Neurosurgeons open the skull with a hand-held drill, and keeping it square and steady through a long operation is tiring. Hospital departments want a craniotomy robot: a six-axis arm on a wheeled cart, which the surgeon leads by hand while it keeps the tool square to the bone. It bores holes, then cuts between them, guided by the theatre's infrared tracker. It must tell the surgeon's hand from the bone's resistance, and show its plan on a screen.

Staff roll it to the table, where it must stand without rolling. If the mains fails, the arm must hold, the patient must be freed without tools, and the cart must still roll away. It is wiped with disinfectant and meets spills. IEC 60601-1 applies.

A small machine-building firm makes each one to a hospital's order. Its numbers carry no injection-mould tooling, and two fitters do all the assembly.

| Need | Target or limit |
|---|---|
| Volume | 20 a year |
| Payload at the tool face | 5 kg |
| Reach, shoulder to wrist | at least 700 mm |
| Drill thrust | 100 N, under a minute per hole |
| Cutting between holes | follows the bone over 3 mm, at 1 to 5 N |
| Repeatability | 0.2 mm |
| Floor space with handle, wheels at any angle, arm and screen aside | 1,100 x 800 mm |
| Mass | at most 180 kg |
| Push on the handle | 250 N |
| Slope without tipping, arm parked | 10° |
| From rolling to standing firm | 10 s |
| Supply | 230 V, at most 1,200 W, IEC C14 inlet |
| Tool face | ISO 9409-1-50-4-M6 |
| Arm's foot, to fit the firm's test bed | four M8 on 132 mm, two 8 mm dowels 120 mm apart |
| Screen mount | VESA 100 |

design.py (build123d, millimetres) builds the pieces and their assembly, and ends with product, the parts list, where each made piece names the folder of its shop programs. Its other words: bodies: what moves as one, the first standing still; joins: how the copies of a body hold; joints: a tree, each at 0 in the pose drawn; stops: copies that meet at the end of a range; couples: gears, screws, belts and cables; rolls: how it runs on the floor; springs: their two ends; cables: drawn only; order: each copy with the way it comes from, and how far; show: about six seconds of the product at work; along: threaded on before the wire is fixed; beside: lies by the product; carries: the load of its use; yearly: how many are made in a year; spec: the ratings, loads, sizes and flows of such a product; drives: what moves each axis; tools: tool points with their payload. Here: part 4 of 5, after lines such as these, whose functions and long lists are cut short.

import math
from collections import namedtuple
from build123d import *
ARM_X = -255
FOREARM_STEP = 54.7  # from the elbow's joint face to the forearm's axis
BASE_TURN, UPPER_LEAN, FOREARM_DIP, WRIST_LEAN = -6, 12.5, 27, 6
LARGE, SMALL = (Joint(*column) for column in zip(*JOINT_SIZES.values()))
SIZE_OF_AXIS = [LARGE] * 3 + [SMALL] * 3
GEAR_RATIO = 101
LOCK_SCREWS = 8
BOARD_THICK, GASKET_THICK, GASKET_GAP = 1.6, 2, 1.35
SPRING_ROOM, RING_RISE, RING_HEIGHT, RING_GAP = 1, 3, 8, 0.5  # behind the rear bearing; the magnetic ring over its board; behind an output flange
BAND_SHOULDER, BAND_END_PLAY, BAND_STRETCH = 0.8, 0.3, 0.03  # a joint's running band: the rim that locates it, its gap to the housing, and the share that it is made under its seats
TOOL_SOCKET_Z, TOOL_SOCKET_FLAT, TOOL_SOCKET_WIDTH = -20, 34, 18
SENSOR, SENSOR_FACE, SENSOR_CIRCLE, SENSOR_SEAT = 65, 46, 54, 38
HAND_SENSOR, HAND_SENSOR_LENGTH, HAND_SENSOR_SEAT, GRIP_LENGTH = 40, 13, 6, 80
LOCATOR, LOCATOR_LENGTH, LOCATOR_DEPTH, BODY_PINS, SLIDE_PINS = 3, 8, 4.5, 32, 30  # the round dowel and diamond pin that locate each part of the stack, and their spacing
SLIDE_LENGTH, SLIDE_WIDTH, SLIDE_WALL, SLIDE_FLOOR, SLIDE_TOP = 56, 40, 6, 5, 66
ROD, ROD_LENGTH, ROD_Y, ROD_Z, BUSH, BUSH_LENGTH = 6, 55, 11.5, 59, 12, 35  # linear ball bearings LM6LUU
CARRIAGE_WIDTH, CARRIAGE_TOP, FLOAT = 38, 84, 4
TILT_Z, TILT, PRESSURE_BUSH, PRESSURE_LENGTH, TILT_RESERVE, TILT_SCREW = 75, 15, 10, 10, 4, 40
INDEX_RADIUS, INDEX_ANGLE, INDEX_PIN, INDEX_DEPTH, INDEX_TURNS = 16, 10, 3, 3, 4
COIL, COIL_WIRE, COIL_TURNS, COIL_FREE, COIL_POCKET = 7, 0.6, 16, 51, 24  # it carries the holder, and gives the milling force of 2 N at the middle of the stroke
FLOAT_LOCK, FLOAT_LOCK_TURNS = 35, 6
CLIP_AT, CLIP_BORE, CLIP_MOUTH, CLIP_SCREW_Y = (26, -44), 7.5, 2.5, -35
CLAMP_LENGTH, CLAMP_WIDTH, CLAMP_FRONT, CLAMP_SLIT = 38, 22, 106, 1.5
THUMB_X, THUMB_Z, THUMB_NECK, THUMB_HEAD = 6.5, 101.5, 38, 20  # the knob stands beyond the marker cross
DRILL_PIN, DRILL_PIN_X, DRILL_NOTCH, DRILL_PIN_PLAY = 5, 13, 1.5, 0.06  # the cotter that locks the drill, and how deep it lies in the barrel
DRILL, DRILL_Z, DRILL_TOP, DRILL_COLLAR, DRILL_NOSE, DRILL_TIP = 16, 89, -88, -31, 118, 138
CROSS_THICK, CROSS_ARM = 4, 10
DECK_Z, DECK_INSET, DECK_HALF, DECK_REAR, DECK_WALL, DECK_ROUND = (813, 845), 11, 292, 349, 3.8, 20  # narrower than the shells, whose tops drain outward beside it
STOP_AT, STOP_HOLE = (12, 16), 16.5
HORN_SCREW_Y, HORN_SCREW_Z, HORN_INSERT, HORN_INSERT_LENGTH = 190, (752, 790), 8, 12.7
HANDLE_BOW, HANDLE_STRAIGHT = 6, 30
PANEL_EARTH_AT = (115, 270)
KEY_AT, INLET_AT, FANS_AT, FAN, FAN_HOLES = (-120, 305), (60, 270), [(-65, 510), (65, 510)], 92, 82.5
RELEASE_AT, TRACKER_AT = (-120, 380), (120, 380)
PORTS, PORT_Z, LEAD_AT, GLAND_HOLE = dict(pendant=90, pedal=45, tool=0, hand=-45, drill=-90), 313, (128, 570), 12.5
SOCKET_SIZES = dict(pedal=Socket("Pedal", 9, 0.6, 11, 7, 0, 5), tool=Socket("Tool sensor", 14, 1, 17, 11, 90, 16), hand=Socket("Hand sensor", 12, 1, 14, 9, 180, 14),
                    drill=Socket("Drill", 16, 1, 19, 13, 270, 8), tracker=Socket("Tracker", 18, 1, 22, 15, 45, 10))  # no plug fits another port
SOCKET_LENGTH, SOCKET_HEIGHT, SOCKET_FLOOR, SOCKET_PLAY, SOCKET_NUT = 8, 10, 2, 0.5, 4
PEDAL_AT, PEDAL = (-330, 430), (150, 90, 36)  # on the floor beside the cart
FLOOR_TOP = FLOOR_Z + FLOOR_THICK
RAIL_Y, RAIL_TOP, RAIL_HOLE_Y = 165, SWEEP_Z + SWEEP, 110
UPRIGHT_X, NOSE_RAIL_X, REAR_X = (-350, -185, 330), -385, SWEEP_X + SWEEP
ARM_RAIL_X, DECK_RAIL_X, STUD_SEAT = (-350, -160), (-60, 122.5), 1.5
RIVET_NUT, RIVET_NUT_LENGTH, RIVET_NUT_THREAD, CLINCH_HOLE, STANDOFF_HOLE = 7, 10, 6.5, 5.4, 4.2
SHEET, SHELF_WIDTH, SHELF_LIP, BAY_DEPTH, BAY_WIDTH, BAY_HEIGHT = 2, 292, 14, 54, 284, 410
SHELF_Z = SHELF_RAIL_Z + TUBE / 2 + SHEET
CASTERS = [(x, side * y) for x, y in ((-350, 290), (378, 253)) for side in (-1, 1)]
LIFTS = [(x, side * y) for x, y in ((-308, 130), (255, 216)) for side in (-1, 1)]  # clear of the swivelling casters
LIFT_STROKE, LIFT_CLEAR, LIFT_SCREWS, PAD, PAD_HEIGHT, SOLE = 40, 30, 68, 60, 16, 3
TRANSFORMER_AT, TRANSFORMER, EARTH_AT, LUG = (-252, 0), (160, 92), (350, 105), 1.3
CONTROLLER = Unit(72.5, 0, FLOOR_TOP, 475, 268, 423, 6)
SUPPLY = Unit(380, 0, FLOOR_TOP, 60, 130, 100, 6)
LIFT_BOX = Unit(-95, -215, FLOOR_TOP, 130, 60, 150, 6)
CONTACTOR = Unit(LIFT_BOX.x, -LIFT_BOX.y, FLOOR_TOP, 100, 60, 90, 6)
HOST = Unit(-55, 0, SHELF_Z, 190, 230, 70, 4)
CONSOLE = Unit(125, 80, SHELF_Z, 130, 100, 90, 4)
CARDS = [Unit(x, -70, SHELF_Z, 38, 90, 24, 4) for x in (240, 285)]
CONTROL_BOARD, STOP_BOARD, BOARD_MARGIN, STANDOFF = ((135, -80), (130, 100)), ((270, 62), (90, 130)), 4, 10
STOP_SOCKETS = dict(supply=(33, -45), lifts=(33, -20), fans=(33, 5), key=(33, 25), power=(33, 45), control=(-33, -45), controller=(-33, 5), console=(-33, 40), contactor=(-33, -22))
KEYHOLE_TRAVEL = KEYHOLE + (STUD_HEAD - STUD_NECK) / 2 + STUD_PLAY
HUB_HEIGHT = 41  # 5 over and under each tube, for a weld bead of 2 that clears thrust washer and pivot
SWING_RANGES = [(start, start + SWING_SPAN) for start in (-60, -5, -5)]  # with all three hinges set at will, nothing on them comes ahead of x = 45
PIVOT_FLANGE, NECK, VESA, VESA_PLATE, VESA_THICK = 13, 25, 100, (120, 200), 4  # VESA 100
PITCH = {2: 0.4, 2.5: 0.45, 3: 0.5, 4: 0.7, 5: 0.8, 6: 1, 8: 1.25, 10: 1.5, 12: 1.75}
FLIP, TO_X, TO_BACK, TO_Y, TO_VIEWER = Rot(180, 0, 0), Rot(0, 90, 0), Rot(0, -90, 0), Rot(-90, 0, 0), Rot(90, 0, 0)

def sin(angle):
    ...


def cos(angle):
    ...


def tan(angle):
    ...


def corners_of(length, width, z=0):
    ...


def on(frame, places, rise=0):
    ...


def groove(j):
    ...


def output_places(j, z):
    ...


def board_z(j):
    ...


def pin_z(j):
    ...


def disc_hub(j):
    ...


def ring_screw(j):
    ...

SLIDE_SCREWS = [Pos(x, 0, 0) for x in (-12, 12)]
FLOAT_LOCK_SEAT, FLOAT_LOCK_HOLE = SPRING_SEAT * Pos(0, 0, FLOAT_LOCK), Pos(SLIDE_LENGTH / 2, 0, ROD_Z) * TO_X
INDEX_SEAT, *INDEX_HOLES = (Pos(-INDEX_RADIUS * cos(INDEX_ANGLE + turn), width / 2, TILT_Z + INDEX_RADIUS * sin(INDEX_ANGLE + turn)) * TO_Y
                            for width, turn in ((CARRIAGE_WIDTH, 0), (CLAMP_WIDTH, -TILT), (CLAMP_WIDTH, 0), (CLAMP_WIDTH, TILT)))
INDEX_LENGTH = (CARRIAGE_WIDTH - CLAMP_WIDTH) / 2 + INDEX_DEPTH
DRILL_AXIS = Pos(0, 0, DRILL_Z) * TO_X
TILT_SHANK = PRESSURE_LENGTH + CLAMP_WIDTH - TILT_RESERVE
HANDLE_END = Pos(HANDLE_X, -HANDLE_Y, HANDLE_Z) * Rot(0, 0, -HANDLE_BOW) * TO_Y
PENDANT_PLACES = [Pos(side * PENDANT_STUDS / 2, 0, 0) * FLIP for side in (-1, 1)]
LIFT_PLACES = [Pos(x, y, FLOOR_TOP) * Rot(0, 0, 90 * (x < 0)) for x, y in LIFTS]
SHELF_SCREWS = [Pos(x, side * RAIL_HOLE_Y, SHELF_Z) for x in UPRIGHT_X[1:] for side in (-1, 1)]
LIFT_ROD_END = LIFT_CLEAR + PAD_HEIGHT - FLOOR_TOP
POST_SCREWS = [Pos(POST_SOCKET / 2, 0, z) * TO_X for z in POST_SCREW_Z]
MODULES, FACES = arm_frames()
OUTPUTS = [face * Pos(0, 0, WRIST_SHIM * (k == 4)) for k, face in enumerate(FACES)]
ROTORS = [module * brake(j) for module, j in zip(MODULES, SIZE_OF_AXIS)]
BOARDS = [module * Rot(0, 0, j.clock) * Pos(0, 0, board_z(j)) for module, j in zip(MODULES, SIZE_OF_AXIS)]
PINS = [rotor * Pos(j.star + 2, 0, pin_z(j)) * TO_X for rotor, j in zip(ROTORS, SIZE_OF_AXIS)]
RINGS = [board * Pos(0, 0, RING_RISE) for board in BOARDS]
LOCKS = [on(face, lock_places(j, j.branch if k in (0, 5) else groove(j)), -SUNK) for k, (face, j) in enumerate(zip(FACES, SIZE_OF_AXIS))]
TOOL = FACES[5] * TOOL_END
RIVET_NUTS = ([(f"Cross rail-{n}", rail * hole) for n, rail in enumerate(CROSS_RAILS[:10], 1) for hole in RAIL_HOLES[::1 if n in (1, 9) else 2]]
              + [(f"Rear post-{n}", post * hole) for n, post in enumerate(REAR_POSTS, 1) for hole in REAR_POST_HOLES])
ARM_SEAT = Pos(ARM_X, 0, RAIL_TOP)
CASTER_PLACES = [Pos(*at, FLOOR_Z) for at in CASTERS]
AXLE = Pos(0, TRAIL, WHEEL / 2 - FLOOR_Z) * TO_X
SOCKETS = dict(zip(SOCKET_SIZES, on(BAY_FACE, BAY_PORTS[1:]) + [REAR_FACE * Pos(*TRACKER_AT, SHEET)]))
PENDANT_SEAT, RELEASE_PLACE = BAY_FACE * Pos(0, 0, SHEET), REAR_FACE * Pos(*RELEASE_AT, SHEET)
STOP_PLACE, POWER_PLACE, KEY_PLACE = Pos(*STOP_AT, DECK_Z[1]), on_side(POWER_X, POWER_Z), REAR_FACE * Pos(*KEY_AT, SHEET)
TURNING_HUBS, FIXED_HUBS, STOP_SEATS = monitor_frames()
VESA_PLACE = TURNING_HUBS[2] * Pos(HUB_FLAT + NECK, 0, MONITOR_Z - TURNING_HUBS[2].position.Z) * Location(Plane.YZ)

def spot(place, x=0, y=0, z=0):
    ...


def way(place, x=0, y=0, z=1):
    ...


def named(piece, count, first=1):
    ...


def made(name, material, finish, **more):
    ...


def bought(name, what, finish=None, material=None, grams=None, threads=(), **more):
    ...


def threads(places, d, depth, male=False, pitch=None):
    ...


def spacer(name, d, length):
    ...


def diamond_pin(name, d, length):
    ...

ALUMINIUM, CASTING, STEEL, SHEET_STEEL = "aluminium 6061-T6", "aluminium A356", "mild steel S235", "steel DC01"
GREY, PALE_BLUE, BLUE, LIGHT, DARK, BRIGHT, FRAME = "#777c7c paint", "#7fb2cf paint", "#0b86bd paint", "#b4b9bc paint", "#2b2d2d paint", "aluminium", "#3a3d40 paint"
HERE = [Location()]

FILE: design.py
def joint_pieces(j, size, gear, motor, grams, lengths):
    n, reducer, bearing = j.name, f"hollow strain wave reducer, size {size}, {GEAR_RATIO}:1, crossed roller bearing and lip seal, {gear}", f"BEARING {6805 if j is LARGE else 6802}"
    motor, solenoid = f"frameless brushless motor {j.stator} mm 48 V, {motor}", f"brake solenoid 12 V 2 W with return spring, stroke {j.stroke}"
    return {
        **made(f"{n} cap", "PA12", PALE_BLUE),
        **made(f"{n} gasket", "foam", "#777c7c rubber"),  # closed-cell EPDM, squeezed by a third
        **made(f"{n} slide ring", "acetal (POM)", "black plastic"),
        **made(f"{n} output flange", ALUMINIUM, BRIGHT), **made(f"{n} cable tube", "stainless steel 304", "stainless steel"), **made(f"{n} motor shield", ALUMINIUM, BRIGHT),
        **made(f"{n} motor case", ALUMINIUM, BRIGHT), **made(f"{n} rotor shaft", "steel C45", "steel"), **made(f"{n} brake star", "stainless steel 420", "stainless steel"),
        **made(f"{n} clutch seat", "stainless steel 303", "stainless steel"), **made(f"{n} friction washer", "phosphor bronze", "bronze"),
        **made(f"{n} drive board", "FR4", "green plastic"),
        **bought(f"{n} gear case", reducer, "steel", "steel", grams[0]),
        **bought(f"{n} gear output", reducer, "steel", "steel", grams[1], threads(output_places(j, j.output_z), j.screw, 2.5 * j.screw)),
        **bought(f"{n} wave generator", reducer, "steel", "steel", grams[2]),
        **bought(f"{n} stator", motor, "copper", "steel", grams[3]), **bought(f"{n} rotor", motor, "blackened steel", "steel", grams[4]),
        **bought(f"{n} inner ring", bearing), **bought(f"{n} outer ring", bearing),
        **bought(f"{n} solenoid", solenoid, "#2550b0 plastic", "steel", grams[5]), **bought(f"{n} brake pin", solenoid, "steel", "steel"),
        **bought(f"{n} encoder disc", f"optical encoder disc on a hub, {2 * j.star + 4} mm", "blackened steel", "aluminium"),
        **bought(f"{n} encoder ring", f"magnetic ring for an absolute encoder, {j.magnet_ring} mm", "blackened steel", "steel", None, threads([ring_screw(j)], 3, 3)), **bought(f"{n} ring screw", "ISO4026 M3x3"),
        **bought(f"{n} guide bush", f"flanged polymer bush {j.tube} x {j.tube + 2} x 3.5", "#55585a plastic", "PA6"),
        **bought(f"{n} wave spring", "wave spring washer for a bearing of {} mm, {} high fitted, strip {}, {} high free, {} N".format(j.bearing[2], SPRING_ROOM, *j.bearing_spring), "steel", "spring steel", flexible=True),
        **bought(f"{n} band", f"flat sealing band {groove(j)} x {j.band}", "#5a5e5e plastic", "rubber NBR"),
        **bought(f"{n} running band", f"flat sealing band, free bore {groove(j) * (1 - BAND_STRETCH):.0f}, {j.front - BAND_END_PLAY - BAND_SHOULDER:g} wide, for a seat of {groove(j)}", "#2b2d2d rubber", "rubber NBR"),
        **bought(f"{n} grommet", f"slit cable grommet for a {j.tube_bore} mm hole", "black rubber", "rubber EPDM"),
        **bought(f"{n} shaft seal", "rotary lip seal {} x {} x {}".format(*j.seal), "black rubber", "rubber NBR"),
        **bought(f"{n} clutch spring", "crest-to-crest wave spring {} x {}, strip {}, {} turns, {} high fitted and {} free, {} N".format(j.bearing[0], *j.clutch_spring), "steel", "spring steel", flexible=True),
        **bought(f"{n} clutch shim", f"precision shim ring {j.shaft_end} x {disc_hub(j)}, from a set of 0.1 to 1 in steps of 0.1", "steel", "spring steel"),
        **bought(f"{n} shield ring", f"spiral retaining ring for a bore of {j.bearing[2]}", "steel", "spring steel"),
        **bought(f"{n} journal ring", f"spiral retaining ring for a shaft of {j.bearing[0]}", "steel", "spring steel"),
        **bought(f"{n} clutch ring", f"spiral retaining ring for a shaft of {j.shaft_end}", "steel", "spring steel"),
        **spacer(f"{n} board post", j.post_screw, j.posts[0]), **spacer(f"{n} cap post", j.post_screw, j.posts[1]),
        **bought(f"{n} gear screw", f"ISO4762 M{j.screw}x{lengths[0]}"), **bought(f"{n} output screw", f"ISO4762 M{j.screw}x{lengths[1]}"),
        **bought(f"{n} lock screw", f"ISO10642 M{j.screw}x{lengths[2]}", "stainless steel"), **diamond_pin(f"{n} output dowel", j.screw, lengths[2]),
        **bought(f"{n} solenoid screw", f"ISO4762 M{j.post_screw}x{lengths[3]}"), **bought(f"{n} cap screw", f"ISO4762 M{j.post_screw}x{lengths[3]}"),
    }


def socket_pieces(size):
    thread, rating = f"M{size.thread} x {size.pitch}", "30 V 10 A" if size.name == "Drill" else "30 V 2 A"
    return {**bought(f"{size.name} socket", f"push-pull panel socket {thread}, {size.poles} poles, keyed at {size.key} degrees, {rating}", "chrome", "brass", None, threads(HERE, size.thread, SOCKET_LENGTH, True, size.pitch)),
            **bought(f"{size.name} socket nut", f"panel nut {thread}", "chrome", "brass", None, threads([Pos(0, 0, SOCKET_NUT)], size.thread, SOCKET_NUT, pitch=size.pitch))}


CASTER, LIFT, HANDPIECE = "twin-wheel swivel caster 100 mm with brake, stem M12, 100 kg", "electric lifting actuator 24 V 40 W, 1500 N, stroke 40, self-locking, with Hall sensor", "cranial drill, geared motor 24 V 100 W, with perforator"
DISPLAY, LEVELLER = "23 inch touch monitor 230 V 25 W", "levelling foot 60 mm, M10, with a bonded non-slip rubber sole"
pieces = {
    **joint_pieces(LARGE, 25, "108 Nm mean, 157 Nm peak", "1.4 Nm at 10 A, 2 Nm at 14 A peak", (720, 440, 150, 520, 140, 25), (35, 20, 12, 8)),
    **joint_pieces(SMALL, 14, "14 Nm mean, 36 Nm peak", "0.2 Nm at 1.6 A, 0.4 Nm at 3.2 A peak", (210, 125, 45, 105, 35, 10), (30, 14, 10, 6)),
    **bought("Optical head", "reflective optical encoder head 3.3 V", "black plastic", "plastic", 1), **bought("Magnetic head", "absolute magnetic encoder head 3.3 V", "black plastic", "plastic", 1),
    **made("Base housing", CASTING, GREY), **made("Arm housing", CASTING, GREY), **made("Wrist housing", CASTING, GREY), **made("Elbow bend", CASTING, GREY),
    **{name: facts for piece in ("Foot", "Upper tube", "Tube flange", "Forearm tube", "Wrist adapter", "Tool flange", "Long output flange", "Sensor body", "Slide base", "Carriage", "Tool clamp",
                                 "Arm plate", "Deck boss") for name, facts in made(piece, ALUMINIUM, BRIGHT).items()},
    **bought("Foot bolt", "ISO4762 M8x45"), **bought("Foot dowel", "ISO2338 8x16"), **diamond_pin("Foot diamond pin", 8, 16), **bought("Tube screw", "ISO10642 M4x12"), **bought("Link pin", "ISO2338 4x8"),
    **bought("Tool socket", "M8 socket, 8 pins, 30 V 1.5 A", "brass", "brass", 4, threads(HERE, 8, 8, True, 1)),
    **bought("Arm connector", "round panel connector M20, 48 V 16 A and RS-485", "chrome", "brass", 45, threads(HERE, 20, 12, True, 1.5)),

    **made("Hand grip", ALUMINIUM, "black paint"), **made("Marker cross", ALUMINIUM, "black paint"), **made("Float spring", "stainless spring steel 301", "stainless steel"),
    **bought("Tool sensor", "six-axis force sensor 65 mm, 400 N, analogue, 5 V", "black paint", "aluminium", 190, threads(on(Pos(0, 0, SENSOR_FACE), SLIDE_SCREWS), 5, 9)),
    **bought("Hand sensor", "six-axis force sensor 40 mm, 80 N, analogue, 5 V", BRIGHT, "aluminium", 50, threads([Pos(0, 0, HAND_SENSOR_LENGTH)], 6, 8)),
    **bought("Drill", HANDPIECE, "stainless steel", "stainless steel", 210), **bought("Perforator", HANDPIECE, "stainless steel", "stainless steel", 18),
    **bought("Marker", "reflective marker sphere 11.5 on an M3 post", "#c9c9c4 plastic", "plastic", 2, threads(HERE, 3, CROSS_THICK, True)),
    **bought("Slide bush", "linear ball bearing LM6LUU, 6 x 12 x 35, stainless, without wipers", "stainless steel", "stainless steel", 16),
    **bought("Tilt knob", "star knob screw 32, M6 x 40 with a plain shank", "black plastic", "stainless steel", 22, threads([Pos(0, 0, -TILT_SHANK)], 6, TILT_SCREW - TILT_SHANK, True)),
    **bought("Pressure bush", "spacer bush 6 x 10 x 10", "stainless steel", "stainless steel"), **bought("Rod screw", "ISO4026 M3x4"),
    **bought("Cable clip", "open snap-in cable clip for 7.5 mm", "black plastic", "PA6"), **bought("Clip screw", "ISO4762 M3x6"),
    **bought("Clamp knob", f"knurled screw {THUMB_HEAD} on a long neck, M4 x 20", "stainless steel", "stainless steel", None, threads(HERE, 4, 20, True)),
    **bought("Drill pin", f"self-locking ball lock pin {DRILL_PIN} x {CLAMP_WIDTH}, 14 kN in double shear", "stainless steel", "stainless steel"),

    **bought("Float lock", "knurled screw 12, M4 x 35", "stainless steel", "stainless steel", None, threads(HERE, 4, FLOAT_LOCK, True)),
    **bought("Index screw", "knurled locating screw 14, M5 with a ground point of 3", "stainless steel", "stainless steel", None, threads(HERE, 5, INDEX_LENGTH - INDEX_DEPTH - 1, True)),
    **bought("Tool dowel", "ISO2338 6x12"), **bought("Body screw", "ISO4762 M6x16"), **bought("Tool sensor screw", "ISO4762 M4x20"), **bought("Hand sensor screw", "ISO4762 M3x12"),
    **bought("Grip screw", "ISO4762 M6x40"), **bought("Locating pin", "ISO2338 3x8"), **diamond_pin("Diamond pin", LOCATOR, LOCATOR_LENGTH), **bought("Slide screw", "ISO10642 M5x12"), **bought("Cross screw", "ISO4762 M3x10"),
    **bought("Slide rod", "hardened and ground stainless linear shaft 6 g6 x 55", "stainless steel", "stainless steel 420"),

    **{name: facts for piece in ("Floor plate", "Upright", "Rear post", "Top rail", "Cross rail", "Bolt rail", "Arm rail", "Tie", "Handle plate", "Post socket") for name, facts in made(piece, STEEL, FRAME).items()},
    **made("Shelf", SHEET_STEEL, "zinc steel"), **made("Bay", SHEET_STEEL, DARK), **made("Service panel", SHEET_STEEL, LIGHT), **made("Stop board", "FR4", "green plastic"),
    **made("Near shell", "ABS", LIGHT), **made("Far shell", "ABS", LIGHT), **made("Front panel", "ABS", LIGHT), **made("Skirt", "ABS", DARK), **made("Badge", "ABS", "#70777a paint"),
    **made("Deck", "ABS", BLUE), **made("Rear hood", "ABS", BLUE), **made("Near horn", "PA12", BLUE), **made("Far horn", "PA12", BLUE), **made("Handle bar", "aluminium 6061-T4", "#5d6468 paint"),
    **made("Shell lug", "PA12", "white plastic"), **spacer("Lug spacer", 5, UPRIGHT_X[0] - NOSE_RAIL_X), **bought("Clinch nut", "CLINCH M4"),
    **bought("Rivet nut", "blind rivet nut M5, flush head", "zinc steel", "steel", None, threads([Pos(0, 0, RIVET_NUT_THREAD - RIVET_NUT_LENGTH)], 5, RIVET_NUT_THREAD)),
    **bought("Arm plate screw", "ISO4762 M8x30"), **bought("Nut M8", "ISO7040 M8"), **bought("Cover screw", "ISO7380 M5x16"), **bought("Panel screw", "ISO7380 M5x12"),
    **bought("Fan screw", "ISO7380 M4x10"), **bought("Horn screw", "ISO4762 M6x16"),
    **bought("Horn insert", "knurled heat-set insert M6 x 12.7 for a hole of 8", "brass", "brass", None, threads(HERE, 6, HORN_INSERT_LENGTH)),
    **made("Well seal", "silicone", "#b9bab4 rubber"), **bought("Post grommet", "sealing grommet 30 x 36", "#0b86bd rubber", "rubber EPDM"),
    **bought("Caster nut", "ISO7040 M12"), **bought("Lift screw", "ISO4762 M8x16"), **bought("Transformer screw", "ISO4762 M8x100"), **bought("Floor screw", "ISO4762 M6x10"),
    **bought("Unit screw", "ISO4762 M4x8"), **bought("Board screw", "ISO4762 M3x6"), **bought("Board spacer", "STANDOFF M3x12"), **spacer("Panel spacer", 5, 65), **spacer("Nose spacer", 5, 30),
    **bought("Ball stud", "ball stud M5", "zinc steel", "steel", None, threads([Pos(0, 0, STUD_SEAT + 10)], 5, 10, True)), **bought("Stud socket", "grommet for a ball stud", "black rubber", "rubber EPDM"),
    **bought("Caster stem", CASTER, "zinc steel", "steel", 150, threads([Pos(0, 0, 24)], 12, 24, True)), **bought("Caster body", CASTER, "#8d9194 plastic", "PA6", 300),
    **bought("Caster wheels", CASTER, "#e3e0cf plastic", "PA6", 350),
    **bought("Lift", LIFT, DARK, "aluminium", 1100), **bought("Lift rod", LIFT, "stainless steel", "stainless steel", 400, threads([Pos(0, 0, LIFT_ROD_END) * FLIP], 10, 20)),
    **bought("Lift pad", LEVELLER, "black plastic", "PA6", 65, threads([Pos(0, 0, 16)], 10, 16, True)), **bought("Lift sole", LEVELLER, "black rubber", "rubber NBR", 10),
    **bought("Lift controller", "four-channel actuator control box 24 V 7 A, with soft start, current sensing, enable input and a lead back-up battery for both directions", "#9a9ea1 plastic", "ABS", 1800),
    **bought("Contactor", "two-pole mains contactor 230 V 16 A with a mirror contact, coil 24 V 3 W, in an insulating box with cord grips", "#9a9ea1 plastic", "PC V0", 450),
    **bought("Arm controller", "arm controller 230 V 680 W, output 48 V 12.5 A, brake chopper at 52 V with a resistor of 2.2 ohm 100 W, two-channel stop inputs, safety-rated monitoring of the joints' limits, and monitored safety outputs with reset", "#9a9ea1 paint", "steel", 15000),
    **bought("Supply", "medical power supply 230 V, output 24 V 240 W", BRIGHT, "aluminium", 900), **bought("Transformer", "potted isolating transformer 230 V 1200 VA with inrush limiter and thermal cut-out", "black plastic", "steel", 9700),
    **bought("Host computer", "host computer 230 V 120 W", "black paint", "steel", 2800),
    **bought("Drill console", "drill and craniotome console 230 V 150 W with pedal, remote control and enable inputs", "white paint", "steel", 1600),
    **bought("Foot pedal", "medical foot pedal 24 V, proportional, IPX8", "#303234 plastic", "ABS", 450),
    **{name: facts for size in SOCKET_SIZES.values() for name, facts in socket_pieces(size).items()},
    **bought("Pendant stud", "keyhole stud 8 x 12, M5", "stainless steel", "stainless steel", None, threads(HERE, 5, 10, True)),
    **bought("Release lock", "key switch 22 mm 24 V 2 A, turned either way with spring return to the middle, keyed alike, without a key", "chrome", "zinc", 50, threads(HERE, 22, 14, True, 1)),
    **bought("Capture card", "six-channel force capture card 24 V 4 W", "black paint", "aluminium", 130), **bought("Control board", "processor board 24 V 8 W, Ethernet, serial, inputs and a 2 A relay output", "#1d4f9c plastic", "FR4", 110),
    **bought("Teach pendant", "teach pendant 24 V 12 W with stop button", "#5b6e80 plastic", "ABS", 1500, threads(PENDANT_PLACES, 5, 12)),
    **bought("Fan", "fan 92 mm 24 V 2 W", "black plastic", "PBT-GF30", 100, threads(corners_of(FAN_HOLES, FAN_HOLES), 4, 25)),
    **bought("Mains inlet", "IEC C14 inlet 250 V 10 A with a 6.3 A fuse in each pole, a switch and a cord lock", "black plastic", "PA6", 35), **bought("Earth lug", "earth ring terminal M6", "brass", "brass"),
    **bought("Earth stud", "STUD M6x16"), **bought("Earth nut", "ISO7040 M6"),
    **bought("Earth washer", "serrated lock washer DIN 6798 A 6.4", "zinc steel", "steel"), **bought("Square plug", "ribbed plug for square tube 30 x 3", "black rubber", "rubber EPDM", 6),
    **bought("Key switch", "key switch 22 mm 24 V 2 A with key, which is trapped while it is on", "chrome", "zinc", 60, threads(HERE, 22, 14, True, 1)),
    **bought("Power button", "latching push button 22 mm, two closing contacts 24 V 2 A", "white plastic", "PC", 20, threads(HERE, 22, 14, True, 1)),
    **bought("Stop button", "emergency stop button 16 mm, two opening contacts 24 V 2 A", "#b0203a plastic", "PC", 20, threads(HERE, 16, 14, True, 1)),
    **bought("Switch nut", "panel nut M22 x 1", "zinc steel", "brass", None, threads([Pos(0, 0, 4)], 22, 4, pitch=1)),
    **bought("Stop button nut", "panel nut M16 x 1", "zinc steel", "brass", None, threads([Pos(0, 0, 4)], 16, 4, pitch=1)),
    **bought("Gland", "cable gland M12 x 1.5", "black plastic", "PA6", 4, threads(HERE, 12, 8, True, 1.5)),
    **bought("Gland nut", "gland nut M12 x 1.5", "black plastic", "PA6", None, threads([Pos(0, 0, 4)], 12, 4, pitch=1.5)),
    **bought("Keyboard", "wireless keyboard", "#303234 plastic", "ABS", 380), **bought("Mouse", "wireless mouse", "#303234 plastic", "ABS", 85),

    **made("Post", "stainless steel 304", "chrome"), **made("Collar", "aluminium 7075-T6", DARK), **made("Pivot", "aluminium 7075-T6", BRIGHT), **made("Thrust washer", "acetal (POM)", "black plastic"),
    **{name: facts for piece in ("Turning hub", "Fixed hub", "Link tube", "Neck", "VESA plate") for name, facts in made(piece, STEEL, "#c8cbca paint").items()},
    **bought("Post plug", "ribbed plug for tube 30 x 3", "#8d9194 plastic", "rubber EPDM", 5), **bought("Post screw", "ISO4026 M8x8"), **bought("Hub screw", "ISO4026 M6x10"),
    **bought("Stop pin", "hardened dowel pin ISO 8734 5 m6 x 16", "steel", "bearing steel 100Cr6"), **bought("Friction screw", "set screw M6 x 10 with a nylon tip", "blackened steel", "steel", None, threads(HERE, 6, 10, True)),
    **bought("Pivot cap", "countersunk end washer 36 for M6", "stainless steel", "stainless steel"), **bought("Pivot screw", "ISO10642 M6x16", "stainless steel"),
    **bought("Grip ring", "grip ring for a shaft of 30 without a groove", "stainless steel", "stainless spring steel 301"),
    **bought("Monitor glass", DISPLAY, "#b9c4d0 plastic", "glass", 700), **bought("Monitor", DISPLAY, "#2c2e32 plastic", "ABS", 3900, threads(on(FLIP, corners_of(VESA, VESA)), 4, 10)), **bought("Monitor screw", "ISO4762 M4x12"),
}

AXES = ["base", "shoulder", "elbow", "wrist 1", "wrist 2", "wrist 3"]
LINKS = ["cart", "shoulder link", "upper arm", "forearm", "wrist 1 link", "wrist 2 link", "tool"]
HOUSINGS = ["Base housing-1", *named("Arm housing", 2), *named("Wrist housing", 3)]
FLANGES = [*named("Large output flange", 3), "Small output flange-1", "Long output flange-1", "Small output flange-2"]
CARRIER = [1, 2, 2, 3, 4, 5]  # the link that each housing belongs to; on axes 1 and 2 the housing turns and the output stands
DRIVEN = [0, 1, 3, 4, 5, 6]  # the link that each output belongs to
DRAWN_AT = [BASE_TURN, UPPER_LEAN, 90 - UPPER_LEAN + FOREARM_DIP, FOREARM_DIP + WRIST_LEAN, 0, 0]


def each(k, piece, count=1):
    """The copies of a piece in the module of axis k."""
    return named(f"{SIZE_OF_AXIS[k].name} {piece}", count, k % 3 * count + 1)


def one(k, piece):
    return each(k, piece)[0]


def pin_pair(n):
    return [f"Locating pin-{n}", f"Diamond pin-{n}"]


# Every screw in the arm and the end effector, and every set screw, goes in with medium threadlocker. The four hand screws go in dry.
# The axes have software limits only, under the arm controller's safety-rated monitoring: it keeps the links off each other and the cart, and ahead of x = -20. That leaves the stop button free, and 65 to the monitor at its stops.
bodies = {link: [] for link in LINKS}
joins, joints, couples, drives, stops = [], [], [], [], []
for k, (axis, j, module) in enumerate(zip(AXES, SIZE_OF_AXIS, MODULES)):
    carrier, rotor, pin, star = LINKS[CARRIER[k]], f"{axis} rotor", f"{axis} brake", f"{axis} clutch"
    bodies[carrier] += [HOUSINGS[k], f"Optical head-{k + 1}", f"Magnetic head-{k + 1}", *each(k, "gear screw", j.gear_screws), *each(k, "outer ring", 2), *each(k, "solenoid screw", 2),
                        *(one(k, piece) for piece in ("cap", "gasket", "slide ring", "gear case", "motor shield", "shield ring", "motor case", "stator", "wave spring", "solenoid", "drive board", "guide bush")),
                        *(copy for piece in ("board post", "cap post", "cap screw") for copy in each(k, piece, 3))]
    bodies[LINKS[DRIVEN[k]]] += [FLANGES[k], *(one(k, piece) for piece in ("gear output", "cable tube", "grommet", "shaft seal", "running band", "encoder ring", "ring screw", "output dowel")), *each(k, "output screw", j.screws), *each(k, "lock screw", LOCK_SCREWS)]
    bodies[rotor] = [*(one(k, piece) for piece in ("rotor shaft", "rotor", "wave generator", "journal ring", "clutch seat", "clutch spring", "clutch shim", "encoder disc", "clutch ring")),
                     *each(k, "inner ring", 2), *each(k, "friction washer", 2)]
    bodies[pin], bodies[star] = [one(k, "brake pin")], [one(k, "brake star")]
    shaft, front = one(k, "rotor shaft"), each(k, "outer ring", 2)[0]
    joins += [[one(k, "stator"), one(k, "motor case"), "glue"], [one(k, "cable tube"), FLANGES[k], "glue"],
              *([one(k, piece), shaft, "glue"] for piece in ("rotor", "wave generator")), *([ring, shaft, "press"] for ring in each(k, "inner ring", 2)),
              [front, one(k, "motor shield"), "press"], [one(k, "slide ring"), HOUSINGS[k], "press"], [one(k, "output dowel"), FLANGES[k], "press"],
              *([one(k, piece), FLANGES[k], "press"] for piece in ("grommet", "shaft seal")), *([f"{head} head-{k + 1}", one(k, "drive board"), "solder"] for head in ("Optical", "Magnetic"))]
    joints += [{"name": axis, "type": "hinge", "on": LINKS[k], "moves": LINKS[k + 1], "at": spot(module), "axis": way(module), "range": [-360 - DRAWN_AT[k], 360 - DRAWN_AT[k]]},
               {"name": rotor, "type": "hinge", "on": carrier, "moves": rotor, "at": spot(module), "axis": way(module)},
               {"name": star, "type": "hinge", "on": rotor, "moves": star, "at": spot(module, z=pin_z(j)), "axis": way(module), "holds_by": [each(k, "friction washer", 2)[0], one(k, "brake star")]},
               {"name": pin, "type": "slide", "on": carrier, "moves": pin, "at": spot(PINS[k]), "axis": way(PINS[k], z=-1), "range": [0, j.stroke]}]
    couples += [{"follows": rotor, "drive": axis, "ratio": GEAR_RATIO * (-1 if k < 2 else 1), "between": [one(k, "wave generator"), one(k, "gear case" if k < 2 else "gear output")], "unit": True}]
    drives += [{"joint": axis, "by": [one(k, "stator"), one(k, "rotor")], "rated": 108 if j is LARGE else 14, "peak": 150 if j is LARGE else 28, "speed": 180, "brake": True},
               {"joint": pin, "by": [one(k, "solenoid"), one(k, "brake pin")], "rated": 2, "peak": 5, "speed": 800}]
    stops += [{"joint": pin, "at": end, "between": [one(k, "brake pin"), one(k, "solenoid")]} for end in (0, j.stroke)]

bodies["shoulder link"] += ["Large band-1"]
bodies["upper arm"] += ["Upper tube-1", *named("Tube flange", 2), *named("Tube screw", 16), *named("Link pin", 2)]
bodies["forearm"] += ["Elbow bend-1", "Large band-2", "Forearm tube-1", "Wrist adapter-1", *named("Link pin", 2, 3), "Small band-1", *named("Small lock screw", LOCK_SCREWS, 25)]
bodies["wrist 1 link"] += ["Small band-2"]
bodies["wrist 2 link"] += ["Small band-3"]
bodies["tool"] += ["Tool flange-1", "Tool socket-1", "Tool dowel-1", "Sensor body-1", *named("Body screw", 4), "Tool sensor-1", *named("Tool sensor screw", 4), "Hand sensor-1",
                   *named("Hand sensor screw", 4), "Grip screw-1", "Hand grip-1", "Cable clip-1", "Clip screw-1", "Slide base-1", *named("Slide screw", 2), *named("Slide rod", 2), *named("Rod screw", 2), "Float spring-1",
                   *pin_pair(1), *pin_pair(2), *pin_pair(4)]
bodies["carriage"] = ["Carriage-1", *named("Slide bush", 2), "Pressure bush-1", "Tilt knob-1"]
bodies["holder"] = ["Tool clamp-1", "Clamp knob-1", "Drill pin-1", "Drill-1", "Marker cross-1", *named("Cross screw", 2), *pin_pair(3), *named("Marker", 4)]
bodies |= {"spindle": ["Perforator-1"], "float lock": ["Float lock-1"], "tilt index": ["Index screw-1"]}
# The perforator is fitted. For milling between the holes, a craniotome with the same barrel and plug takes its place in the clamp
joints += [{"name": "float lock", "type": "screw", "on": "tool", "moves": "float lock", "at": spot(TOOL * FLOAT_LOCK_HOLE), "axis": way(TOOL * FLOAT_LOCK_HOLE), "pitch": PITCH[4],
            "range": [0, 360 * math.ceil((COIL_POCKET + FLOAT + SLIDE_WALL) / PITCH[4])], "comes_out": True},
           {"name": "tilt index", "type": "screw", "on": "carriage", "moves": "tilt index", "at": spot(TOOL * INDEX_SEAT), "axis": way(TOOL * INDEX_SEAT), "pitch": PITCH[5],
            "range": [0, 360 * math.ceil(INDEX_LENGTH / PITCH[5])], "comes_out": True},
           {"name": "float", "type": "slide", "on": "tool", "moves": "carriage", "at": spot(TOOL, z=ROD_Z), "axis": way(TOOL, 1, 0, 0), "range": [0, FLOAT],
            "after": {"float lock": 360 * FLOAT_LOCK_TURNS}, "holds_by": ["Float lock-1", "Carriage-1"]},
           {"name": "tool tilt", "type": "hinge", "on": "carriage", "moves": "holder", "at": spot(TOOL, z=TILT_Z), "axis": way(TOOL, 0, 1, 0), "range": [-TILT, TILT],
            "after": {"tilt index": 360 * INDEX_TURNS}, "holds_by": ["Index screw-1", "Tool clamp-1"]},
           {"name": "drill", "type": "hinge", "on": "holder", "moves": "spindle", "at": spot(TOOL * DRILL_AXIS, z=DRILL_NOSE), "axis": way(TOOL * DRILL_AXIS)}]
stops += [{"joint": "float", "at": end, "between": ["Carriage-1", "Slide base-1"]} for end in (0, FLOAT)]
stops += [{"joint": "tool tilt", "at": end, "between": ["Tool clamp-1", "Carriage-1"]} for end in (-TILT, TILT)]
drives += [{"joint": "drill", "by": ["Drill-1", "Perforator-1"], "rated": 0.9, "peak": 1.5, "speed": 6000}]

for n, (caster, lift) in enumerate(zip(CASTER_PLACES, LIFT_PLACES), 1):
    bodies |= {f"caster {n}": [f"Caster body-{n}"], f"wheel {n}": [f"Caster wheels-{n}"], f"foot {n}": [f"Lift rod-{n}", f"Lift pad-{n}", f"Lift sole-{n}"]}
    joints += [{"name": f"swivel {n}", "type": "hinge", "on": "cart", "moves": f"caster {n}", "at": spot(caster, z=-18), "axis": [0, 0, 1]},
               {"name": f"wheel {n}", "type": "hinge", "on": f"caster {n}", "moves": f"wheel {n}", "at": spot(caster * AXLE), "axis": [1, 0, 0]},
               {"name": f"lift {n}", "type": "slide", "on": "cart", "moves": f"foot {n}", "at": spot(lift), "axis": [0, 0, -1], "range": [0, LIFT_STROKE]}]
    drives += [{"joint": f"lift {n}", "by": [f"Lift-{n}", f"Lift rod-{n}"], "rated": 1500, "peak": 1500, "speed": 8, "brake": True}]  # no brake, but a screw that locks itself
    stops += [{"joint": f"lift {n}", "at": end, "between": [f"Lift rod-{n}", f"Lift-{n}"]} for end in (0, LIFT_STROKE)]

for n in (1, 2):
    bodies[f"monitor link {n}"] = [f"Turning hub-{n}", f"Link tube-{n}", f"Fixed hub-{n}", f"Pivot-{n}", f"Friction screw-{n}", f"Hub screw-{n}", f"Thrust washer-{n + 1}", f"Stop pin-{n + 1}",
                                   f"Pivot cap-{n}", f"Pivot screw-{n}"]
    joins += [[f"Link tube-{n}", f"{hub} hub-{n}", "weld"] for hub in ("Turning", "Fixed")] + [[f"Stop pin-{n + 1}", f"Pivot-{n}", "press"]]
bodies["screen"] = ["Turning hub-3", "Friction screw-3", "Neck-1", "VESA plate-1", "Monitor-1", "Monitor glass-1", *named("Monitor screw", 4)]
MONITOR_BODIES = ["cart", "monitor link 1", "monitor link 2", "screen"]
for n, (name, pin) in enumerate(zip(("monitor swing", "monitor fold", "monitor swivel"), ("Post-1", "Pivot-1", "Pivot-2"))):
    joints += [{"name": name, "type": "hinge", "on": MONITOR_BODIES[n], "moves": MONITOR_BODIES[n + 1], "at": spot(TURNING_HUBS[n], z=HUB_HEIGHT / 2), "axis": [0, 0, 1],
                "range": list(SWING_RANGES[n]), "holds_by": [f"Friction screw-{n + 1}", pin]}]
    stops += [{"joint": name, "at": end, "between": [f"Turning hub-{n + 1}", f"Stop pin-{n + 1}"]} for end in SWING_RANGES[n]]

bodies["pendant"] = ["Teach pendant-1", *named("Pendant stud", 2)]
joints += [{"name": "pendant", "type": "slide", "on": "cart", "moves": "pendant", "at": spot(PENDANT_SEAT), "axis": [0, 0, 1], "range": [0, KEYHOLE_TRAVEL],
            "holds_by": "hand"}]  # lifted, it comes off toward the front
stops += [{"joint": "pendant", "at": end, "between": ["Pendant stud-1", "Bay-1"]} for end in (0, KEYHOLE_TRAVEL)]

# MIG fillet welds; each rail lies between the pair of members named
RAIL_ENDS = [named("Upright", 2)] * 3 + [named("Upright", 2, 3), named("Upright", 2, 5)] + [named("Rear post", 2)] * 3 + [named("Top rail", 2)] * 7
joins += [[rail, end, "weld"] for rail, ends in zip(named("Cross rail", 11) + named("Arm rail", 2) + named("Bolt rail", 2), RAIL_ENDS) for end in ends]
joins += [[post, "Floor plate-1", "weld"] for post in named("Upright", 6) + named("Rear post", 2)] + [[f"Upright-{n + 1}", f"Top rail-{n % 2 + 1}", "weld"] for n in range(6)]
joins += [[f"Tie-{n}", end, "weld"] for n in (1, 2) for end in (f"Upright-{n + 4}", f"Rear post-{n}")] + [["Handle plate-1", rail, "weld"] for rail in named("Top rail", 2)]
joins += [["Post socket-1", "Bolt rail-2", "weld"], ["Post socket-1", "Cross rail-11", "weld"], ["Neck-1", "Turning hub-3", "weld"], ["Neck-1", "VESA plate-1", "weld"]]
joins += [[f"Rivet nut-{n}", tube, "crimp"] for n, (tube, _) in enumerate(RIVET_NUTS, 1)]
joins += [[fastener, "Shelf-1", "press"] for fastener in named("Clinch nut", 12) + named("Board spacer", 8)] + [["Earth stud-1", "Service panel-1", "press"]]
joins += [[f"Horn insert-{n + 1}", ("Near horn-1", "Far horn-1")[n // 2], "press"] for n in range(4)]  # knurled, and melted in
joins += [*([boss, "Deck-1", "glue"] for boss in named("Deck boss", 4)), ["Badge-1", "Near shell-1", "glue"], ["Handle bar-1", "Near horn-1", "glue"], ["Handle bar-1", "Far horn-1", "glue"],
          *([f"Shell lug-{n + 1}", ("Near shell-1", "Far shell-1")[n // 2], "glue"] for n in range(4)), ["Mains inlet-1", "Service panel-1", "snap"],
          *([f"Stud socket-{n + 1}", other, "snap"] for n in range(4) for other in (f"Bolt rail-{1 + n // 2}", f"Ball stud-{n + 1}")),
          ["Keyboard-1", "Deck-1", "rests"], ["Mouse-1", "Deck-1", "rests"], ["Post plug-1", "Post-1", "press"], ["Stop pin-1", "Collar-1", "press"],
          *([f"Square plug-{n}", f"Rear post-{n}", "press"] for n in (1, 2)),
          *([dowel, "Arm plate-1", "press"] for dowel in ("Foot dowel-1", "Foot diamond pin-1")), *(["Upper tube-1", flange, "glue"] for flange in named("Tube flange", 2)),
          ["Forearm tube-1", "Elbow bend-1", "glue"], ["Forearm tube-1", "Wrist adapter-1", "glue"], ["Tool dowel-1", "Sensor body-1", "press"], ["Drill-1", "Tool clamp-1", "clamp"],
          ["Drill pin-1", "Tool clamp-1", "snap"],
          *([bush, "Carriage-1", "glue"] for bush in named("Slide bush", 2)),  # with retaining compound, since a press would close their raceways
          *([f"Link pin-{n + 1}", ("Upper tube-1", "Forearm tube-1")[n // 2], "press"] for n in range(4)),
          *([pin, piece, "press"] for n, piece in enumerate(("Sensor body-1", "Slide base-1", "Tool clamp-1", "Hand grip-1"), 1) for pin in pin_pair(n)),
          ["Well seal-1", "Foot-1", "press"], ["Well seal-1", "Deck-1", "snap"], ["Post grommet-1", "Deck-1", "snap"], ["Grip ring-1", "Post-1", "press"]]


def via(body, frame, *points):
    return [(body, Vector(spot(frame, *point))) for point in points]


def cart(*points):
    return via("cart", Location(), *points)


def cable(d, corners, finish="black rubber"):
    """Runs straight from corner to corner and bends round each on three diameters."""
    runs = [b - a for (_, a), (_, b) in zip(corners, corners[1:])]
    through = [(*corners[0], runs[0])]
    for (body, corner), before, after in zip(corners[1:], runs, runs[1:]):
        reach = 3 * d * tan(before.get_angle(after) / 2)
        for at, run in ((corner - before.normalized() * reach, before), (corner + after.normalized() * reach, after)):
            through += [(body, at, run)] * ((at - through[-1][1]).dot(run.normalized()) > 1)
    through += [(*corners[-1], runs[-1])] * ((corners[-1][1] - through[-1][1]).length > 1)
    return {"d": d, "finish": finish, "through": [[body, [round(v, 2) for v in at], [round(v, 4) for v in run.normalized()]] for body, at, run in through]}


def from_socket(k, socket, to, d):
    """Up from a socket of the drive board, over, and down again."""
    top = BOARD_THICK + SIZE_OF_AXIS[k].plug
    return via(LINKS[CARRIER[k]], BOARDS[k], (*socket, top), (*socket, top + 3 * d), (*to, top + 3 * d))


def down_the_tube(k):
    j = SIZE_OF_AXIS[k]
    return from_socket(k, j.sockets[4 if k == 5 else 0], (0, 0), j.loom) + via(LINKS[DRIVEN[k]], OUTPUTS[k], (0, 0, j.gear_front))


def out_of_the_branch(k):
    j = SIZE_OF_AXIS[k]
    gap = (j.case / 2 + j.body / 2 - j.wall) / 2
    round_the_post = [(43, 27, j.branch_z), (55, 0, j.branch_z)] if j.clock else []
    return from_socket(k, j.sockets[1], (gap, 0), j.loom) + via(LINKS[CARRIER[k]], MODULES[k], (gap * cos(j.clock), gap * sin(j.clock), j.branch_z), *round_the_post, (j.branch_x + 5, 0, j.branch_z))


def joint_leads(k):
    """The motor's three cores and the brake's two come up through the board's notch."""
    j, body = SIZE_OF_AXIS[k], LINKS[CARRIER[k]]
    x, low, side = j.notch[0] + 1.6 * j.core, j.case_back - board_z(j), j.notch[1] / 3
    cores = [cable(j.core, from_socket(k, (j.sockets[2][0], y), (x, y), j.core) + via(body, BOARDS[k], (x, y, -1), (j.lead_hole[0], y, low + j.core), (j.lead_hole[0], y, j.stator_z[1] - board_z(j))), finish)
             for y, finish in ((-1.05 * j.core, "red rubber"), (0, "yellow rubber"), (1.05 * j.core, "blue rubber"))]
    reach, bend = j.star + 2 + 0.75 * j.solenoid[0], 0.85 * j.lead_hole[0]
    return cores + [cable(1, from_socket(k, (j.sockets[3][0] + 2 * off, j.sockets[3][1]), (x + 1 + off, side), 1) + via(body, BOARDS[k], (x + 1 + off, side, low + 5 - off), (bend, bend, low + 5 - off))
                          + via(body, ROTORS[k], (reach, -j.solenoid[1] - 6, pin_z(j) - off), (reach, -j.solenoid[1] / 2, pin_z(j) - off)), finish) for off, finish in ((-0.6, "white rubber"), (0.6, "black rubber"))]


def from_stop_board(socket, height, *points):
    x, y = (a + b for a, b in zip(STOP_BOARD[0], STOP_SOCKETS[socket]))
    return cart((x, y, SHELF_Z + STANDOFF + 10), (x, y, height), *points)


def along(curve, count=32):
    return cart(*(tuple(curve @ (n / count)) for n in range(count + 1)))


def from_lift_box(x, y, height, *points):
    x, y = LIFT_BOX.x + x, LIFT_BOX.y + y
    return cart((x, y, LIFT_BOX.z + LIFT_BOX.height), (x, y, height), *points)


def from_contactor(x, y, height, *points):
    x, y = CONTACTOR.x + x, CONTACTOR.y + y
    return cart((x, y, CONTACTOR.z + CONTACTOR.height), (x, y, height), *points)


def into_port(port):
    return cart((-465, PORTS[port], PORT_Z)) + via("cart", SOCKETS[port], (0, 0, SOCKET_FLOOR))


def from_port(port, x, *points):
    return via("cart", SOCKETS[port], (0, 0, -SOCKET_LENGTH)) + cart((x, PORTS[port], PORT_Z), *points)


def hanging(start, port, dx, dy):
    """Through the clip, down to the floor with slack for the arm's whole reach, and to a socket of the bay. dx, dy: its place in the bundle."""
    x0, y0, y, off = CLIP_AT[0] + dx, CLIP_AT[1] + dy, PORTS[port], 2 * (dx + dy)
    loop = Spline((-708, 195 + off, 935), (-620, 150 + off, 790), (-560, 110 + off, 480), (-555, 130 + off, 170), (-590 + off, 230 + off, 25), (-545, 340 + off, 12), (-490 - off, 240, 25), (-478, y + 30, 130), (-470, y, 240))
    return start + via("tool", TOOL, (x0, y0, -30)) + along(loop) + into_port(port)


# Supply rails
#   230 V 5.2 A: locking inlet with two fuses and a switch, isolating transformer with its inrush limiter, then the 24 V supply, which stays on standby, and the contactor.
#     Behind the contactor's two poles (4.3 A of 16): arm controller with its pendant, host (which feeds the monitor) and drill console. Floor plate and service panel each have an earth wire and a screw for it alone.
#   48 V 12.5 A from the arm controller, with RS-485: arm connector, then one loom from drive board to drive board. The controller slows a move that would ask for more than its 600 W.
#     What the motors give back when they brake or lower the arm goes into the controller's brake resistor.
#     A loom is four loose, finely stranded PTFE cores without a jacket, which wind round each other over a joint's range: 1.5 mm2 to the elbow, 0.75 mm2 beyond, and a pair for the bus.
#   Each drive board: a three-phase bridge for its motor (large: 14 A peak on MR30, 15 A; small: 3.2 A on Nano-Fit), a shunt and amplifier in each phase, a 12 V switch for its brake, and both encoder heads soldered on.
#     Each plug that takes the bus off a board has a TVS array beside it, and a pull-down keeps the transmitter off the bus until the processor runs. An XT30 has the 48 V on its contact marked +.
#     A divider lets the processor read the 48 V. Outside 42 to 56 V, or when the bus falls silent, it brakes its motor through the low switches and lets the pin go, which catches the star below half speed.
#   24 V 10 A from the supply to the stop board. A 2 A fuse, the key and the power button feed the contactor's coil, the fans, the stop relays, and the control board with both capture cards (1.1 A),
#     so arm, host and drill are live only while they are cooled and the forces are read. A 7.5 A fuse feeds the lift controller.
#     The key switches off at once. The power button only asks for it: the control board reads its second contact, and bridges the first by its relay until the arm is parked and the host has shut down.
#   The lift controller runs each foot on its own lead, with a soft start, until its current shows the floor; then all four rise 3 together. It takes its orders from the control board, which gives them only with the arm parked and the drill at rest.
#     Without mains it sets the feet down or draws them up from its own battery, while the release lock is turned one way or the other. The lock lies in series with the contactor's mirror contact, which is closed only when arm and drill are dead,
#     and its one key is trapped in the key switch while the machine is on.
#   Stop: the deck's button and the pendant's both go to the arm controller on two channels. It opens its two safety outputs until it is reset, ramps the arm down, drops the brake pins, and only then cuts the 48 V.
#     On a protective stop the motors go on holding. If the mains fails the pins drop by their springs; the drill is then drawn out of its clamp, before the feet are released.
#     The safety outputs drop two force-guided relays on the stop board, which the controller reads back. Their contacts in series give the drill console and the lift controller their enable.
#   Drill: 24 V 4 A from the console, only while it is enabled, the pedal is down and the control board's lead says run. That lead sets the speed, and stops the drill at breakthrough.
#   5 V from each capture card to its force sensor. The leads of sensors, drill and pedal hang outside the arm and plug into the bay, each in a socket of its own size and keying; the pendant's goes through a gland to the controller.
#   The infrared tracker is a bought unit on a tripod of its own. It plugs into the service panel's socket, which is wired to the host
LIFT_TOP, CONSOLE_TOP, CONTROL_TOP = FLOOR_TOP + 260, CONSOLE.z + CONSOLE.height, SHELF_Z + STANDOFF + BOARD_THICK
PENDANT_LEAD = Spline((-470, -90, 270), (-490, -60, 80), *((-620 + 115 * cos(a), 30 + 115 * sin(a), 6 + a / 90) for a in range(0, 631, 45)), (-515, -20, 45), (-485, 60, 130), (-470, PORTS["pendant"], 240))
PEDAL_LEAD = Spline((-440, 430, 10), (-560, 480, 4), (-700, 450, 4), (-680, 330, 4), (-520, 190, 8), (-485, 80, 110), (-470, PORTS["pedal"], 240))
MONITOR_LEAD = Spline((540, LEAD_AT[0] + 10, 520), (545, 170, 330), (545, 250, 260), (550, 290, 400), (570, 270, 640))  # a loop with slack for all three hinges
CORE_TOP, CONTROLLER_ENDS = FLOOR_TOP + TRANSFORMER[1], (CONTROLLER.x - CONTROLLER.length / 2, CONTROLLER.x + CONTROLLER.length / 2)
cables = [
    cable(LARGE.loom, down_the_tube(0) + via("cart", ARM_SEAT, (0, 0, 12))),
    cable(LARGE.loom, out_of_the_branch(0) + down_the_tube(1)[::-1]),
    cable(LARGE.loom, out_of_the_branch(1) + out_of_the_branch(2)[::-1]),
    cable(SMALL.loom, down_the_tube(2) + via("forearm", FACES[2], (0, 0, -FOREARM_STEP)) + out_of_the_branch(3)[::-1]),
    *(cable(SMALL.loom, down_the_tube(k) + out_of_the_branch(k + 1)[::-1]) for k in (3, 4)),
    cable(SMALL.loom, down_the_tube(5) + via("tool", FACES[5], (0, 0, TOOL_SOCKET_Z), (0, 8 - TOOL_SOCKET_FLAT, TOOL_SOCKET_Z))),
    *(lead for k in range(6) for lead in joint_leads(k)),

    cable(7, cart((REAR_X - 26, *INLET_AT), (390, *INLET_AT), (360, 142, 270), (-200, 142, 270), (-215, 45, 270), (-215, 45, CORE_TOP))),
    cable(3, cart((REAR_X - 26, 75, 262), (400, 75, 262), (385, EARTH_AT[1], 200), (385, EARTH_AT[1], FLOOR_TOP + 2), (EARTH_AT[0] + 6, EARTH_AT[1], FLOOR_TOP + 2)), "#7fb62a rubber"),
    cable(3, cart((REAR_X - 26, 75, 278), (405, 75, 278), (405, PANEL_EARTH_AT[0], 305), (REAR_X - 1.6, PANEL_EARTH_AT[0], 305), (REAR_X - 1.6, PANEL_EARTH_AT[0], PANEL_EARTH_AT[1] + 6)), "#7fb62a rubber"),
    cable(7, from_contactor(-38, 15, 310, (-240, 230, 310), (-240, 55, 310), (-240, 55, CORE_TOP))),
    cable(7, from_contactor(-20, -20, 300, (CONTACTOR.x - 20, CONTROLLER.width / 2, 300))),
    cable(7, cart((-215, -45, CORE_TOP), (-215, -45, 285), (-200, -142, 285), (365, -142, 285), (365, -45, 285), (365, -45, SUPPLY.z + SUPPLY.height))),
    cable(7, from_contactor(0, -20, 660, (CONTACTOR.x, HOST.width / 2, 660))),
    cable(7, from_contactor(20, -20, 690, (100, 195, 690), (100, CONSOLE.y + CONSOLE.width / 2, 690))),
    cable(3, from_stop_board("contactor", 660, (207, 40, 660), (207, 215, 660), (CONTACTOR.x + 38, 215, 660)) + from_contactor(38, 0, 400)[::-1], "red rubber"),
    cable(8, cart((CONTROLLER_ENDS[0], 0, 520), (ARM_X, 0, 520), (ARM_X, 0, RAIL_TOP - 22))),

    cable(5, cart((CONTROLLER_ENDS[0], -30, 540), (-225, -30, 540), (-225, -30, 660), (HOST.x - HOST.length / 2, -30, 660)), "blue rubber"),
    cable(5, cart((81, -65, 642), (81, -65, 665), (HOST.x + HOST.length / 2, -65, 665)), "blue rubber"),
    *(cable(3, cart((card.x, -40, card.z + card.height), (card.x, -40, z), (x, -40, z), (x, -40, 637))) for card, x, z in zip(CARDS, (150, 120), (655, 665))),
    cable(4, via("pendant", Location(), (-388, -90, 362.5)) + cart((-388, -90, 340), (-465, -90, 340)) + along(PENDANT_LEAD, 48) + cart((-465, PORTS["pendant"], PORT_Z), (CONTROLLER_ENDS[0], PORTS["pendant"], PORT_Z))),
    cable(4, cart((PEDAL_AT[0] - PEDAL[0] / 2, PEDAL_AT[1], 14)) + along(PEDAL_LEAD, 24) + into_port("pedal")),
    cable(4, from_port("pedal", -285, (-285, PORTS["pedal"], 752), (170, 115, 752), (170, 115, CONSOLE_TOP))),
    cable(3, cart((175, -45, CONTROL_TOP), (175, -45, 690), (175, CONSOLE.y - CONSOLE.width / 2, 690)), "blue rubber"),
    cable(4, cart((REAR_X + SHEET - SOCKET_LENGTH, *TRACKER_AT), (400, *TRACKER_AT), (400, TRACKER_AT[0], 725), (25, 80, 725), (25, 80, HOST.z + HOST.height)), "blue rubber"),
    cable(6, from_stop_board("supply", 690, (385, 17, 690), (385, 17, SUPPLY.z + SUPPLY.height)), "red rubber"),
    cable(6, from_stop_board("lifts", 675, (368, 42, 675), (368, 42, 480), (368, -200, 480), (-70, -200, 480)) + from_lift_box(25, 15, 400)[::-1], "red rubber"),
    cable(3, from_lift_box(10, 20, 660, (110, -195, 660), (110, -115, 660), (110, -115, CONTROL_TOP)), "blue rubber"),
    cable(3, from_lift_box(55, 20, 440, (385, -195, 440), (385, *RELEASE_AT), (REAR_X - 28, *RELEASE_AT))),
    cable(3, from_lift_box(-35, 20, 400, (-215, -195, 400), (-215, 235, 400), (CONTACTOR.x + 20, 235, 400)) + from_contactor(20, 20, 300)[::-1]),
    *(cable(4, from_lift_box(x, -20, z, *((*at, z) for at in (*way_round, lift)), (*lift, LIFT_TOP)))
      for lift, x, z, way_round in zip(LIFTS, (-55, -45, 55, 45), (450, 465, 450, 465), ([(-308, -235)], [(-308, -235)], [], [(358, -200), (358, 200)]))),
    *(cable(3, from_stop_board("fans", 665, (410, 67, 665), (410, y, z + 40), (410, y, z), (REAR_X - 25, y, z))) for y, z in FANS_AT),
    cable(3, from_stop_board("key", 700, (398, KEY_AT[0], 700), (398, *KEY_AT), (REAR_X - 28, *KEY_AT))),
    cable(3, from_stop_board("power", 715, (365, -140, 715), (365, -192, 700)) + via("cart", POWER_PLACE, (0, 0, -45), (0, 0, -30))),
    cable(4, from_stop_board("control", 675, (192, -65, 675), (192, -65, 640))),
    cable(4, cart((*STOP_AT, DECK_Z[1] - 32), (*STOP_AT, 725), (355, STOP_AT[1], 725), (355, STOP_AT[1], 550), (CONTROLLER_ENDS[1], STOP_AT[1], 550)), "yellow rubber"),
    cable(4, from_stop_board("controller", 682, (355, 67, 682), (355, 67, 540), (CONTROLLER_ENDS[1], 67, 540)), "yellow rubber"),
    cable(3, from_stop_board("console", 670, (CONSOLE.x + CONSOLE.length / 2, 102, 670)), "yellow rubber"),
    cable(7, cart((20, 100, HOST.z + HOST.height), (20, 100, 725), (240, LEAD_AT[0], 725), (418, LEAD_AT[0], 705), (418, *LEAD_AT), (530, *LEAD_AT))
          + along(MONITOR_LEAD, 12) + via("screen", VESA_PLACE, (-60, -300, -35), (-60, -100, -35), (-60, -100, VESA_THICK))),
    cable(3, hanging(via("tool", TOOL, (SENSOR / 4, -SENSOR / 2 * sin(60), 35), (24.45, -42.65, 35)), "tool", -1.55, 1.35)),
    cable(3, hanging(via("tool", TOOL, (0, -46, 32), (0, -46, 50), (27.55, -42.65, 50)), "hand", 1.55, 1.35)),
    *(cable(3, from_port(port, -295, (-295, PORTS[port], 430), (-295, y, 520), (-295, y, 720), (card.x, y, 720), (card.x, y, card.z + card.height)))
      for port, y, card in zip(("tool", "hand"), (-101.5, -98.5), CARDS)),
    cable(4, hanging(via("holder", TOOL, (DRILL_COLLAR - 5, -DRILL / 2, DRILL_Z), (DRILL_COLLAR - 5, -58, DRILL_Z)) + via("tool", TOOL, (26, -58, 66), (26, -45.75, 30)), "drill", 0, -1.75)),
    cable(4, from_port("drill", -270, (-270, PORTS["drill"], 762), (100, 80, 762), (100, 80, CONSOLE_TOP))),
]


# ---------------------------------------------------------------- order of assembly
ABOVE, BELOW, NEAR, FAR, AHEAD, BEHIND = Location(), FLIP, TO_VIEWER, TO_Y, TO_BACK, TO_X
BAY_SOCKETS = [f"{size.name} socket" for port, size in SOCKET_SIZES.items() if port in PORTS]


def put(names, side=None, travel=40):
    """One step; the copies come in along the z axis of side."""
    return [{"put": [names] if isinstance(names, str) else names} | ({} if side is None else {"from": way(side), "travel": travel})]


def singly(names, places, travel=20):
    return [step for name, place in zip(names, places) for step in put(name, place, travel)]


def from_the_side(names, rise, y):
    """In under a top rail and over the skirt, and then down."""
    return [{"put": names, "path": [[0, 0, rise], [0, y, 0]]}]


def group(name, *steps):
    return [{"group": name, "steps": sum(steps, [])}]


def stretch(band):
    return [{"put": [band], "in_place": "opened"}]  # the closed band is stretched over the link into its seat


def wind(ring):
    return [{"put": [ring], "in_place": "wound"}]  # a spiral ring is wound into its groove


def module_steps(k):
    """A joint on the bench: the drive goes in from the front, the brake, encoders and board from the rear."""
    j, axis, rear, front = SIZE_OF_AXIS[k], AXES[k], MODULES[k], MODULES[k] * FLIP
    inner, outer, washers = (each(k, piece, 2) for piece in ("inner ring", "outer ring", "friction washer"))
    return [
        *group(f"{axis} shield", put(one(k, "motor shield")), put([inner[0], outer[0]], front), wind(one(k, "shield ring"))),
        *group(f"{axis} rotor", put(one(k, "rotor shaft")), put(one(k, "rotor"), rear, 60), put([inner[1], outer[1]], rear), put(f"@{axis} shield", front, 50), wind(one(k, "journal ring"))),
        *group(f"{axis} motor", put(one(k, "motor case")), put(one(k, "wave spring"), front, 60), put(one(k, "stator"), front, 50), put(f"@{axis} rotor", front, 80)),
        *group(f"{axis} output", put(FLANGES[k]), put(one(k, "output dowel"), rear), put(one(k, "cable tube"), rear, 20), put(one(k, "shaft seal"), rear, 120), put(one(k, "grommet"), front, 20)),
        *group(f"{axis} board", put(one(k, "drive board")), put(f"Optical head-{k + 1}", front, 10), put(f"Magnetic head-{k + 1}", rear, 10)),
        *group(axis, put(HOUSINGS[k]), put(f"@{axis} motor", front, 110), put([one(k, piece) for piece in ("gear case", "gear output", "wave generator")], front),
               put(each(k, "gear screw", j.gear_screws), front, 50), put(one(k, "slide ring"), front), put(f"@{axis} output", front, 120),
               put(each(k, "output screw", j.screws), front), stretch(one(k, "running band")), put([one(k, "solenoid"), one(k, "brake pin")], rear, 60), put(each(k, "solenoid screw", 2), rear, 60),
               *(put(copy, rear) for copy in (one(k, "clutch seat"), one(k, "clutch spring"), washers[0], one(k, "brake star"), washers[1], one(k, "clutch shim"), one(k, "encoder disc"))), wind(one(k, "clutch ring")),
               put(each(k, "board post", 3), rear, 85), put(f"@{axis} board", rear), put(one(k, "guide bush"), rear),
               put(each(k, "cap post", 3), rear), put(one(k, "encoder ring"), rear), put(one(k, "ring screw"), RINGS[k] * ring_screw(j), 6)),
    ]


def lock(k):
    return singly(each(k, "lock screw", LOCK_SCREWS), LOCKS[k])


def close(k):
    return put(one(k, "gasket"), MODULES[k], 80) + put(one(k, "cap"), MODULES[k], 70) + put(each(k, "cap screw", 3), MODULES[k])


order = [
    *put("Floor plate-1"), *put(named("Upright", 6) + named("Rear post", 2), ABOVE), *put(named("Cross rail", 3), AHEAD), *put("Cross rail-4", AHEAD), *put("Cross rail-5", AHEAD),
    *put(named("Cross rail", 3, 6), BEHIND), *put(named("Tie", 2), ABOVE, 60), *put(named("Top rail", 2), ABOVE), *put(named("Cross rail", 3, 9) + named("Arm rail", 2) + named("Bolt rail", 2), ABOVE),
    *put("Handle plate-1", BEHIND), *put("Post socket-1", ABOVE, 100), *put(named("Square plug", 2), ABOVE),
    *singly(named("Rivet nut", len(RIVET_NUTS)), [place for _, place in RIVET_NUTS], 12), *put("Skirt-1", BELOW, 60), *put(named("Panel screw", 6, 15), BELOW),
    *(step for n in range(1, 5) for step in put([f"Caster {part}-{n}" for part in ("stem", "body", "wheels")], BELOW)),
    *({"put": [f"Caster nut-{n}"], "path": [[0, 0, 45], [0, y, 0]]} for n, (x, y) in enumerate(CASTERS, 1)),
    {"put": ["Transformer-1"], "path": [[0, 0, 60], [324, 0, 0], [0, -400, 0]]}, *put("Transformer screw-1", ABOVE, 100),
    {"put": ["Supply-1"], "path": [[0, 0, 60], [-200, 0, 0], [0, -400, 0]]}, *put("Earth lug-1", ABOVE), *put("Earth washer-1", ABOVE), {"put": ["Arm controller-1"], "path": [[0, 0, 40], [0, -450, 0]]},
    *put([*named("Floor screw", 6), "Floor screw-11"], ABOVE), *from_the_side(["Lift controller-1"], 45, LIFT_BOX.y), *from_the_side(named("Floor screw", 4, 7), LIFT_BOX.height + 20, LIFT_BOX.y),
    *from_the_side(["Contactor-1"], 45, CONTACTOR.y), *from_the_side(named("Floor screw", 2, 12), CONTACTOR.height + 20, CONTACTOR.y),
    *(step for n, (x, y) in enumerate(LIFTS, 1) for step in from_the_side([f"Lift-{n}", f"Lift rod-{n}"], 140, 2 * y)),
    *from_the_side(["Lift screw-1"], 45, -200), *from_the_side(["Lift screw-4"], 45, 200), *put([*named("Lift screw", 2, 2), *named("Lift screw", 4, 5)], ABOVE),
    *(step for n in range(1, 5) for step in put([f"Lift pad-{n}", f"Lift sole-{n}"], BELOW, 20)),
    *group("shelf", put("Shelf-1"), put(named("Clinch nut", 12) + named("Board spacer", 8), BELOW, 15)),
    {"put": ["@shelf"], "path": [[0, 0, 8], [-760, 0, 0]]}, *singly(named("Panel screw", 4, 9), SHELF_SCREWS),
    *put(["Host computer-1"], ABOVE, 20), *put(["Drill console-1", *named("Capture card", 2)], ABOVE, 20), *put(named("Unit screw", 12), ABOVE, 210),
    *put(["Control board-1", "Stop board-1"], ABOVE), *put(named("Board screw", 8), ABOVE),
    *group("arm plate", put("Arm plate-1"), put(["Foot dowel-1", "Foot diamond pin-1"], ABOVE), put("Arm connector-1", BELOW)),
    *put("@arm plate", ABOVE), *put(named("Arm plate screw", 4), ABOVE, 70),
    *put("Post-1", ABOVE, 100), *singly(named("Post screw", 2), POST_SCREWS, 15),
    *group("handle", put("Handle bar-1"), put("Near horn-1", HANDLE_END * FLIP), put("Far horn-1", Rot(0, 0, HANDLE_BOW) * FAR), put(named("Horn insert", 4), AHEAD)),
